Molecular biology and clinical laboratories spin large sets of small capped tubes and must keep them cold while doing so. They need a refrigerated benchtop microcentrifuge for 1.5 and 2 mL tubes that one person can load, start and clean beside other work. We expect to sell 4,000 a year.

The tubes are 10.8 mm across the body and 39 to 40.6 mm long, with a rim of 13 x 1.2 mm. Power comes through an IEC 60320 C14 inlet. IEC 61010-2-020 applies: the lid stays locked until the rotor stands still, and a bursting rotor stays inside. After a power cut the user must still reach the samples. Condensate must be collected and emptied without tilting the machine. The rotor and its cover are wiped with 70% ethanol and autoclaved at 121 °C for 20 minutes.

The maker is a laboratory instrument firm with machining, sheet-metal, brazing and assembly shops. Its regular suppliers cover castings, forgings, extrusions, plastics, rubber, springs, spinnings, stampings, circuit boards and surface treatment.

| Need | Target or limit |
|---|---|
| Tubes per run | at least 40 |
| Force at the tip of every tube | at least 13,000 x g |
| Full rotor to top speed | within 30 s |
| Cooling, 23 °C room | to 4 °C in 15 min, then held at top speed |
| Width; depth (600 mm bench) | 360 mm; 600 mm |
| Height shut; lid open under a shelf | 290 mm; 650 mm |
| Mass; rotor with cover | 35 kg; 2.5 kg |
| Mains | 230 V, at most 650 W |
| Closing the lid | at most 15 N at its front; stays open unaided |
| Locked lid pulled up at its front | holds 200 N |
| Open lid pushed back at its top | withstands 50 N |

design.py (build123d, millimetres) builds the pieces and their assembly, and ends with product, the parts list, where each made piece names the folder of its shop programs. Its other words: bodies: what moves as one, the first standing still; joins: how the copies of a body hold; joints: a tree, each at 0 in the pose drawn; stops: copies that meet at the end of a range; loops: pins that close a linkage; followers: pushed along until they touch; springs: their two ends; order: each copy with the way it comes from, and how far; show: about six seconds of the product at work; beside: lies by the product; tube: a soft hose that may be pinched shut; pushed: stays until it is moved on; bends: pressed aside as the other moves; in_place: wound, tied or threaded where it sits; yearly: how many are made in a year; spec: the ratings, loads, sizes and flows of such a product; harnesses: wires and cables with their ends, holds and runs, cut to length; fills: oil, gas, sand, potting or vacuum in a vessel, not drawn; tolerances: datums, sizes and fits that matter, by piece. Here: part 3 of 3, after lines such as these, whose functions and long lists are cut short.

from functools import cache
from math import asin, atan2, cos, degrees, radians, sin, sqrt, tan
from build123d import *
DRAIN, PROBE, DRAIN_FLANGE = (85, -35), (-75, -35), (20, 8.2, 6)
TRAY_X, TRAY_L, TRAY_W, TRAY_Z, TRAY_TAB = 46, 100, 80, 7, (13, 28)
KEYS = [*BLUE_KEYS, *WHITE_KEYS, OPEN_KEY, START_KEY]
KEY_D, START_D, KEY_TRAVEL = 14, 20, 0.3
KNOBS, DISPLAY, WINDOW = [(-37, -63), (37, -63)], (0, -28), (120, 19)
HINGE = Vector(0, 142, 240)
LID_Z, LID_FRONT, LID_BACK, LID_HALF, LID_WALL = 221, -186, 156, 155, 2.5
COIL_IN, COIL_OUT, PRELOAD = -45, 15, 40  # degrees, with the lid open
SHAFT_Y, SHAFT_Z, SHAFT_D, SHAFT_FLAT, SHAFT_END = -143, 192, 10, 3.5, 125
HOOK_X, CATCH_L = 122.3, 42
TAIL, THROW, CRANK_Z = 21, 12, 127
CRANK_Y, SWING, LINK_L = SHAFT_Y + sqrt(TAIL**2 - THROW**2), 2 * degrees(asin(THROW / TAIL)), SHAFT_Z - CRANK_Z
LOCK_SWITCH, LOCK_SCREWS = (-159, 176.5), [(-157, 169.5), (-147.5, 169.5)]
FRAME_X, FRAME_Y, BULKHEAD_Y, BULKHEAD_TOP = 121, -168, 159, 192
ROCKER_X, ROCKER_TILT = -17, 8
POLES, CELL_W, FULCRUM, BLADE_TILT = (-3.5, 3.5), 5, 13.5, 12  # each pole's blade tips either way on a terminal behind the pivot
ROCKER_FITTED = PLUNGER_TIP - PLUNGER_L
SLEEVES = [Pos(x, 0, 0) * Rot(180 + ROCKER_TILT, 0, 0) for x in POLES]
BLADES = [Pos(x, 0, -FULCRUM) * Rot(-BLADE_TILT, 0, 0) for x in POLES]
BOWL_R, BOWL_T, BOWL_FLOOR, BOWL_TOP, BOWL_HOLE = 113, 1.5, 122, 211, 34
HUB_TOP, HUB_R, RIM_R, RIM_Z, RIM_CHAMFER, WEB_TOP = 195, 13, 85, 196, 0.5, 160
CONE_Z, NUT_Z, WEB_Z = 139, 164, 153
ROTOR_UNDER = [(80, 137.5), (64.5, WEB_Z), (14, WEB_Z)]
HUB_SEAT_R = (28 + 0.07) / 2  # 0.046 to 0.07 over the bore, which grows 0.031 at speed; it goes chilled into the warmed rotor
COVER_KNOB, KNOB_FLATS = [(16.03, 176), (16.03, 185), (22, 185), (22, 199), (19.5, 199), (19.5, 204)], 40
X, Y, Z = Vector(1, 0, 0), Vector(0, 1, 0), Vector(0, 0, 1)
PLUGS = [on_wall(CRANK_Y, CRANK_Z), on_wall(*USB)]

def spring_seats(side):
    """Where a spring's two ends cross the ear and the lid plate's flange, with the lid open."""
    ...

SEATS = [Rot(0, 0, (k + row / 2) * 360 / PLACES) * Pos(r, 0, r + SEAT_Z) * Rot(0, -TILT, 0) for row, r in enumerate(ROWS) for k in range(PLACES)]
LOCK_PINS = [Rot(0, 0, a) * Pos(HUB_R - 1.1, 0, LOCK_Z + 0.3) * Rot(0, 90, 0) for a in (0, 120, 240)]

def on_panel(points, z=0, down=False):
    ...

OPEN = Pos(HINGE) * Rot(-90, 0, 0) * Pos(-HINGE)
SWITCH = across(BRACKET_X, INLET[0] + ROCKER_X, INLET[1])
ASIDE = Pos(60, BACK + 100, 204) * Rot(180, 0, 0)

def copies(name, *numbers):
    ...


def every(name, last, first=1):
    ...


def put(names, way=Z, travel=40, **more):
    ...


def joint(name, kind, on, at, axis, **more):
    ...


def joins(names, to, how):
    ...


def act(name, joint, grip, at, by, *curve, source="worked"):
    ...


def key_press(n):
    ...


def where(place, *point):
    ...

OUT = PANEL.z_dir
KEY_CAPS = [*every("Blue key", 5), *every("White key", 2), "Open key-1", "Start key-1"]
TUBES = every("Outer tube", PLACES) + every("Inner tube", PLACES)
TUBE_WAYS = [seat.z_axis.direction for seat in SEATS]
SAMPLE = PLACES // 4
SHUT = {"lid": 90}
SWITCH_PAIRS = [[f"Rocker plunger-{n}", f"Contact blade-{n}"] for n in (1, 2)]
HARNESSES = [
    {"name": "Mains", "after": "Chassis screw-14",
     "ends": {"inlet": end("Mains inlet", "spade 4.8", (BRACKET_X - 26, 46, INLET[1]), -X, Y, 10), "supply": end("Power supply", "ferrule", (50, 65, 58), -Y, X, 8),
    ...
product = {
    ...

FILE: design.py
    "joins": [  # the screws of motor, mounts, posts and latch also have thread locker
        *joins(every("Standoff", 6) + every("Earth stud", 3), "Base plate-1", "press"),  # self-clinching
        *joins(every("Tie mount", 5), "Base plate-1", "glue"), *joins(every("Tie mount", 8, 6), "Latch frame-1", "glue"),
        *joins(["Mains inlet-1", "USB socket-1"], "Inlet bracket-1", "snap"),
        *joins(every("Shaft bush", 2), "Latch frame-1", "press"),
        ["Link pin-1", "Crank-1", "stake"], ["Link pin-2", "Hook-2", "stake"],
        ["Guard ring-1", "Guard floor-1", "weld"],  # MAG fillet outside
        *joins(["Left rail-1", "Right rail-1"], "Lid plate-1", "weld"),  # TIG fillets on the hidden side and up the flange's ends, in a jig that pins the pivot holes
        *joins(["Evaporator-1", "Insulation-1", "Drain pipe-1", "Temperature probe-1"], "Bowl-1", "glue"),  # the coil lies in heat-conducting epoxy
        ["Insulation-1", "Guard floor-1", "glue"], *joins(["Inlet lagging-1", "Suction lagging-1"], "Evaporator-1", "glue"),
        *joins(["Drain pipe-1", "Bowl-1"], "Drain flange-1", "glue"),  # cemented to the pipe, bedded under the bowl in elastic sealant
        *joins(["Evaporator-1", "Hot gas line-1"], "Compressor-1", "solder"),  # all refrigerant joints are torch-brazed, with the bulkhead shielding the foam
        *joins(["Hot gas line-1", "Drier-1"], "Condenser-1", "solder"),
        *joins(["Drier-1", "Reducer-1"], "Capillary-1", "solder"), ["Reducer-1", "Evaporator-1", "solder"],
        ["Hub-1", "Rotor-1", "press"],
        *joins(TUBES[:SAMPLE] + TUBES[SAMPLE + 1:], "Rotor-1", "rests"),
        *joins(["Rotor lid-1", *every("Lock pin", 3)], "Rotor lid knob-1", "press"),
        *joins(["Lid foam-1", "Lid magnet-1", "Sight glass-1"], "Lid liner-1", "glue"), *joins(["Lid foam-1", "Lid liner-1"], "Lid plate-1", "glue"),
        *joins(["Overlay-1", "Housing-1"], "Overlay spacer-1", "glue"),
        *joins(["Display-1", *every("Key switch", 9), *every("Encoder", 2)], "Panel board-1", "solder"),  # the display also lies on adhesive tape
        *[[f"Knob-{n}", f"Encoder shaft-{n}", "press"] for n in (1, 2)],  # the clip keeps the slit boss tight on the shaft
        *[[f"Knob clip-{n}", f"Knob-{n}", "clamp"] for n in (1, 2)],
        *[[f"Plug gasket-{n}", f"Side plug-{n}", "glue"] for n in (1, 2)],
    ],
    "joints": [
        joint("lid", "hinge", "frame", HINGE, X, range=[0, 90]),
        joint("latch", "hinge", "frame", (HOOK_X, CRANK_Y, CRANK_Z), X, after=SHUT),
        joint("link", "hinge", "latch", (HOOK_X + 5, CRANK_Y, CRANK_Z - THROW), X),
        joint("hooks", "hinge", "frame", (0, SHAFT_Y, SHAFT_Z), X),
        joint("lock button", "slide", "frame", (-FRAME_X - 3.2, *LOCK_SWITCH), -Z, range=[0, 2.4]),
        joint("spindle", "hinge", "frame", (0, 0, 100), Z),
        # Off its thread, the nut stays in the hub under its circlip and leaves with the rotor
        joint("nut", "screw", "spindle", (0, 0, NUT_Z), Z, pitch=1.25, range=[0, 2700], comes_out=True),
        joint("rotor", "slide", "spindle", (0, 0, CONE_Z), Z, range=[0, 35], comes_out=True, after={"nut": 2700}, holds_by="hand"),
        joint("tube", "slide", "rotor", SEATS[SAMPLE].position, TUBE_WAYS[SAMPLE], range=[0, 80], comes_out=True),
        joint("tray", "slide", "frame", (TRAY_X, DRAIN[1], TRAY_Z), X, range=[0, 130], comes_out=True, holds_by=["Drip tray-1", "Plinth-1"]),
        joint("mains", "hinge", "frame", SWITCH.position, -Y, range=[0, 2 * ROCKER_TILT]),
        *[joint(f"plunger {n}", "slide", "mains", where(SWITCH * p, 0, 0, ROCKER_FITTED), -(SWITCH * p).z_axis.direction, range=[0, 0.6]) for n, p in enumerate(SLEEVES, 1)],
        *[joint(f"blade {n}", "hinge", "frame", (SWITCH * p).position, Y, range=[0, 2 * BLADE_TILT]) for n, p in enumerate(BLADES, 1)],
        # A quarter turn frees a plug, and it pulls out to bare the release or the USB socket
        *[joint(f"plug {n}", "hinge", "frame", p.origin, p.z_dir, holds_by=[f"Plug gasket-{n}", "Housing-1"]) for n, p in enumerate(PLUGS, 1)],
        *[joint(f"knob {n}", "hinge", "frame", p.position, OUT) for n, p in enumerate(on_panel(KNOBS), 1)],
        *[joint(f"{name} {n}", "slide", "frame", p.position, -OUT, range=[0, KEY_TRAVEL]) for name in ("key", "switch") for n, p in enumerate(on_panel(KEYS), 1)],
    ],
    "loops": [{"between": ["link", "hooks"], "at": [HOOK_X + 5, CRANK_Y, SHAFT_Z - THROW], "axis": X}],
    "followers": [{"joint": "lock button", "between": ["Lock switch button-1", "Hook-1"], "toward": -1},
                  *[{"joint": f"switch {n}", "between": [f"Key switch plunger-{n}", cap], "toward": -1} for n, cap in enumerate(KEY_CAPS, 1)],
                  *[{"joint": f"blade {n}", "between": [f"Contact blade-{n}", "Mains rocker-1"], "pushed": True} for n in (1, 2)],
                  *[{"joint": f"plunger {n}", "between": pair, "toward": -1} for n, pair in enumerate(SWITCH_PAIRS, 1)]],
    "stops": [{"joint": "lid", "at": 0, "between": ["Right rail-1", "Stop screw-2"]}, {"joint": "lid", "at": 90, "between": ["Lid liner-1", "Chamber seal-1"]},
              {"joint": "tray", "at": 0, "between": ["Drip tray-1", "Plinth-1"]}],
    "bends": [["Chamber seal-1", "Lid liner-1"]],
    "springs": [*[{"copy": f"{name} spring-1", "from": ["frame", spring_seats(s)[0]], "to": ["lid", spring_seats(s)[1]]} for name, s in (("Left", -1), ("Right", 1))],
                *[{"copy": f"Rocker spring-{n}", "from": ["mains", (SWITCH * p).position], "to": [f"plunger {n}", where(SWITCH * p, 0, 0, ROCKER_FITTED)]} for n, p in enumerate(SLEEVES, 1)]],
    "tolerances": {name: {"features": [{"at": (r, 0, (WEB_Z + WEB_TOP) / 2), "size": size}]}
                   for name, r, size in (("Rotor", ROTOR_UNDER[-1][0], [0, 0.015]), ("Hub", HUB_SEAT_R, "h5"))},
    "harnesses": HARNESSES,
    "fills": [{"in": "Evaporator-1", "of": "refrigerant", "litres": 0.05}],  # 25 g of R290, as liquid
    "spec": {
        "volts": 230, "watts": 550, "grams": 30000, "rpm": 11800, "rcf": 15723, "range_c": [-11, 40],  # the compressor runs on; the shunt holds the drive to 7.5 A, or 400 W of mains
        "mates": [["Rotor-1", "tube 1.5 hole"]], "wetted": ["Outer tube-1", "Inner tube-1"], "meets": ["water", "ethanol"],
        "loads": [{"joint": "spindle", "newton_metres": 1}, {"in": "Evaporator-1", "bar": 13}, {"in": "Hot gas line-1", "bar": 25}],
        "work": [{"drive": "latch", "by": "motor", "out": "hooks", "travel": SWING, "newtons": 600, "rated": 2000}],
        "flows": [{"of": "water", "bar": 0, "in": (*DRAIN, BOWL_FLOOR - 2), "out": (*DRAIN, 12), "bore": 5}],
        "acts": [
            act("switch on", "mains", "Mains rocker-1", where(SWITCH, 0, 7, 5), [*every("Rocker spring", 2), *SWITCH_PAIRS], (0, 5), (6, 4.5), (10, -1.3), (2 * ROCKER_TILT, -1.9)),
            key_press(8),
            act("rotor fix", "nut", "Rotor nut-1", (6, 0, HUB_TOP - 2), [["Rotor nut-1", "Hub-1"]], (2700, 20), (25, 30), (0, 5000)),
            act("tube from hole", "tube", TUBES[SAMPLE], where(SEATS[SAMPLE], 0, 0, 2), [[TUBES[SAMPLE], "Rotor-1"]], (0, 0.02), (42, 0.01)),
            {"act": "rotor lid", "mate": "twist-lock rotor lid", "from": 0, "to": 160, "grip": "Rotor lid knob-1", "at": where(ASIDE, KNOB_FLATS / 2, 0, 195), "hold": "Rotor-1",
             "by": ["lid seal", "lock pins in the spiral grooves"], "curve": [[0, 20], [130, 30], [152, 1500], [160, 900]], "source": "worked"},
            act("lid latch", "lid", "Lid shell-1", where(OPEN, 0, LID_FRONT + 25, 241.5), ["Left spring-1", "Right spring-1", ["Chamber seal-1", "Lid liner-1"]],
                (0, 3.4), (50, 2.3), (85, 4.2), (88, 4.6), (89.6, 5)),
            *[act("knob detent", f"knob {n}", f"Knob-{n}", where(p, 15, 0, 9), ["detents of the bought encoder"], (0, 0), (4, 12), (11, -6), (15, 0))
              for n, p in enumerate(on_panel(KNOBS), 1)],
            key_press(9),
            act("lift", "rotor", "Rotor-1", (RIM_R, 0, RIM_Z - 6), ["weight"], (0, 23), (35, 23)),
            act("empty the drip tray", "tray", "Drip tray-1", (TRAY_X + TRAY_L + 8, DRAIN[1] - TRAY_TAB[1] / 2, TRAY_Z - 1), [["Drip tray-1", "Plinth-1"]], (0, 0.1), (1.2, 3), (2, 1), (3, -1), (5, 0.05), (130, 0.05)),
        ],
    },
    "beside": ["Rotor lid knob-1"],
    "order": [
        {"put": ["Base plate-1"]}, put(every("Standoff", 6) + every("Earth stud", 3), -Z),
        put(["Compressor relay-1", "Brake resistor-1"]), put(every("Chassis screw", 12, 7)),
        {"group": "bulkhead", "steps": [{"put": ["Bulkhead-1"]}, put(every("Grommet", 2), Y)]},
        put("@bulkhead"), put(every("Chassis screw", 6, 4) + copies("Chassis screw", 23, 24)),
        put(["Compressor-1", "Power supply-1", "Drive board-1", *every("Motor mount", 3), *every("Post", 4), *every("Tie mount", 5)], travel=240),
        put(every("Compressor screw", 4), -Z), put(every("Compressor nut", 4) + every("Board screw", 6), travel=240),
        {"group": "condenser", "steps": [{"put": ["Condenser-1"]}, put("Drier-1"), put("Capillary-1"), put("Reducer-1"), put("Hot gas line-1"),
                                         put("Fan-1", -X, 20), put(every("Fan screw", 4), -X, 32)]},
        put("@condenser", travel=240),
        put(every("Chassis screw", 22, 15) + every("Mount screw", 7), -Z),
        put(["Drive motor-1", "Drive shaft-1"], travel=120), put(every("Mount screw", 10, 8), travel=100), put("Imbalance sensor-1", X),
        {"group": "inlet", "steps": [{"put": ["Inlet bracket-1"]}, put(["Mains inlet-1", "Mains rocker-1", *every("Rocker spring", 2), *every("Rocker plunger", 2), *every("Contact blade", 2), "USB socket-1"], X)]},
        put("@inlet", travel=100), put(copies("Chassis screw", 13, 14)), put(every("Earth washer", 3)), put(every("Earth nut", 3)),
        {"group": "guard", "steps": [{"put": ["Guard floor-1"]}, put("Guard ring-1")]},
        put("@guard", travel=160), put(every("Mount screw", 14, 11), travel=120), put("Insulation-1", travel=160),
        {"group": "bowl", "steps": [{"put": ["Bowl-1"]}, put("Evaporator-1", -Z, 100), put(["Drain pipe-1", "Temperature probe-1"], travel=210),
                                    put("Drain flange-1", -Z, 120)]},
        put("@bowl", travel=240), {"put": ["Inlet lagging-1", "Suction lagging-1"], "in_place": "wound"}, put("Motor boot-1", travel=100),
        {"group": "linkage", "steps": [{"put": ["Link-1"]}, put(["Crank-1", "Hook-2"], -X), put(every("Link pin", 2), X)]},
        {"group": "latch", "steps": [
            {"put": ["Latch frame-1"]}, put(["Shaft bush-1", "Lock switch-1", "Lock switch button-1"], -X), put("Shaft bush-2", X), put(every("Switch screw", 2), -X),
            put(["Lid sensor-1", *every("Tie mount", 8, 6)], Y), put(copies("Switch screw", 3, 4), Y), put("Cross shaft-1", X, 260), put(["Latch motor-1", "Latch motor shaft-1"], -X), put(every("Gear motor screw", 2), X),
            put("@linkage", X), put("Set screw-1", Y),
            put("Hook-1", -X), put("Hook washer-1", -X), put("Hook screw-1", -X), put("Hook washer-2", X), put("Hook screw-2", X)]},
        put("@latch", -Y, 100), put(every("Chassis screw", 3)),
        put("Plinth-1", -Z), put(every("Foot", 4), -Z), put(every("Foot screw", 4), -Z),
        {"group": "panel", "steps": [{"put": ["Panel board-1"]}, put("Display-1", OUT), put(every("Key switch", 9) + every("Key switch plunger", 9), OUT),
                                     put(every("Encoder", 2) + every("Encoder shaft", 2), OUT)]},
        *[{"group": f"knob {n}", "steps": [{"put": [f"Knob-{n}"]}, put(f"Knob clip-{n}", -OUT)]} for n in (1, 2)],
        {"group": "housing", "steps": [{"put": ["Housing-1"]}, put(KEY_CAPS + every("Panel spacer", 6), -OUT), put(every("Panel screw", 6), OUT), put("Overlay spacer-1", OUT),
                                       put("Overlay-1", OUT), put("@panel", -OUT), put(every("Board screw", 12, 7), -OUT), put("@knob 1", OUT), put("@knob 2", OUT)]},
        put("@housing", travel=240), put("Housing screw-1", -X), put("Housing screw-2", X), put(copies("Housing screw", 3, 4), Y), put("Chamber seal-1"),
        put(every("Plug gasket", 2), X), *[put(f"Side plug-{n}", p.z_dir, turn={"at": p.origin, "axis": p.z_dir, "angle": 90}) for n, p in enumerate(PLUGS, 1)],
        put("Spring collar-2", -X), put("Spring collar-1", X), put("Right spring-1", -X, 15), put("Left spring-1", X, 15), put("Spring spacer-1"),
        {"group": "lid frame", "steps": [{"put": ["Lid plate-1"]}, put("Left rail-1", -X), put("Right rail-1", X)]}, put("@lid frame", Z.rotate(Axis.X, COIL_OUT)),
        put("Hinge rod-1", X, 320), put(every("Rod clip", 2), travel=15), put(every("Stop nut", 2), -Y), put("Stop screw-1", -X), put("Stop screw-2", X),
        {"group": "liner", "steps": [{"put": ["Lid liner-1"]}, put(["Sight glass-1", "Lid magnet-1", "Lid foam-1"], Y)]},
        put("@liner", -Y), put("Lid shell-1", travel=345), put(every("Rail screw", 4), -Y),
        {"group": "rotor", "steps": [{"put": ["Rotor-1"]}, put("Hub-1", travel=60), put("Hub circlip-1", -Z), put("Rotor nut-1"), put("Nut circlip-1")]},
        put("@rotor", travel=60), *[put(name, way, 42) for name, way in zip(TUBES[::-1], TUBE_WAYS[::-1])], put("Drip tray-1", X, 100),
        {"group": "rotor lid", "steps": [{"put": ["Rotor lid knob-1"]}, *[put(f"Lock pin-{n}", (ASIDE * p).z_axis.direction) for n, p in enumerate(LOCK_PINS, 1)],
                                         put("Rotor lid-1"), put(["Knob circlip-1", "Rotor lid seal-1", "Knob O-ring-1"])]},
        put("@rotor lid"),
    ],
    "show": [{"move": {"mains": 2 * ROCKER_TILT}, "seconds": 0.2}, {"light": True, "seconds": 0.2},
             {"move": {"tube": 42}, "seconds": 0.5}, {"move": {"tube": 0}, "seconds": 0.5}, {"move": {"spindle": 180}, "seconds": 0.8}, {"move": SHUT, "seconds": 1.2},
             {"move": {"latch": 180, "knob 1": 120, "knob 2": -180}, "seconds": 0.7}, {"move": {"spindle": 1800}, "seconds": 1, "steady": True},
             {"move": {"key 8": KEY_TRAVEL, "latch": 360}, "seconds": 0.4}, {"move": {"key 8": 0, "lid": 0}, "seconds": 1.2}],
}
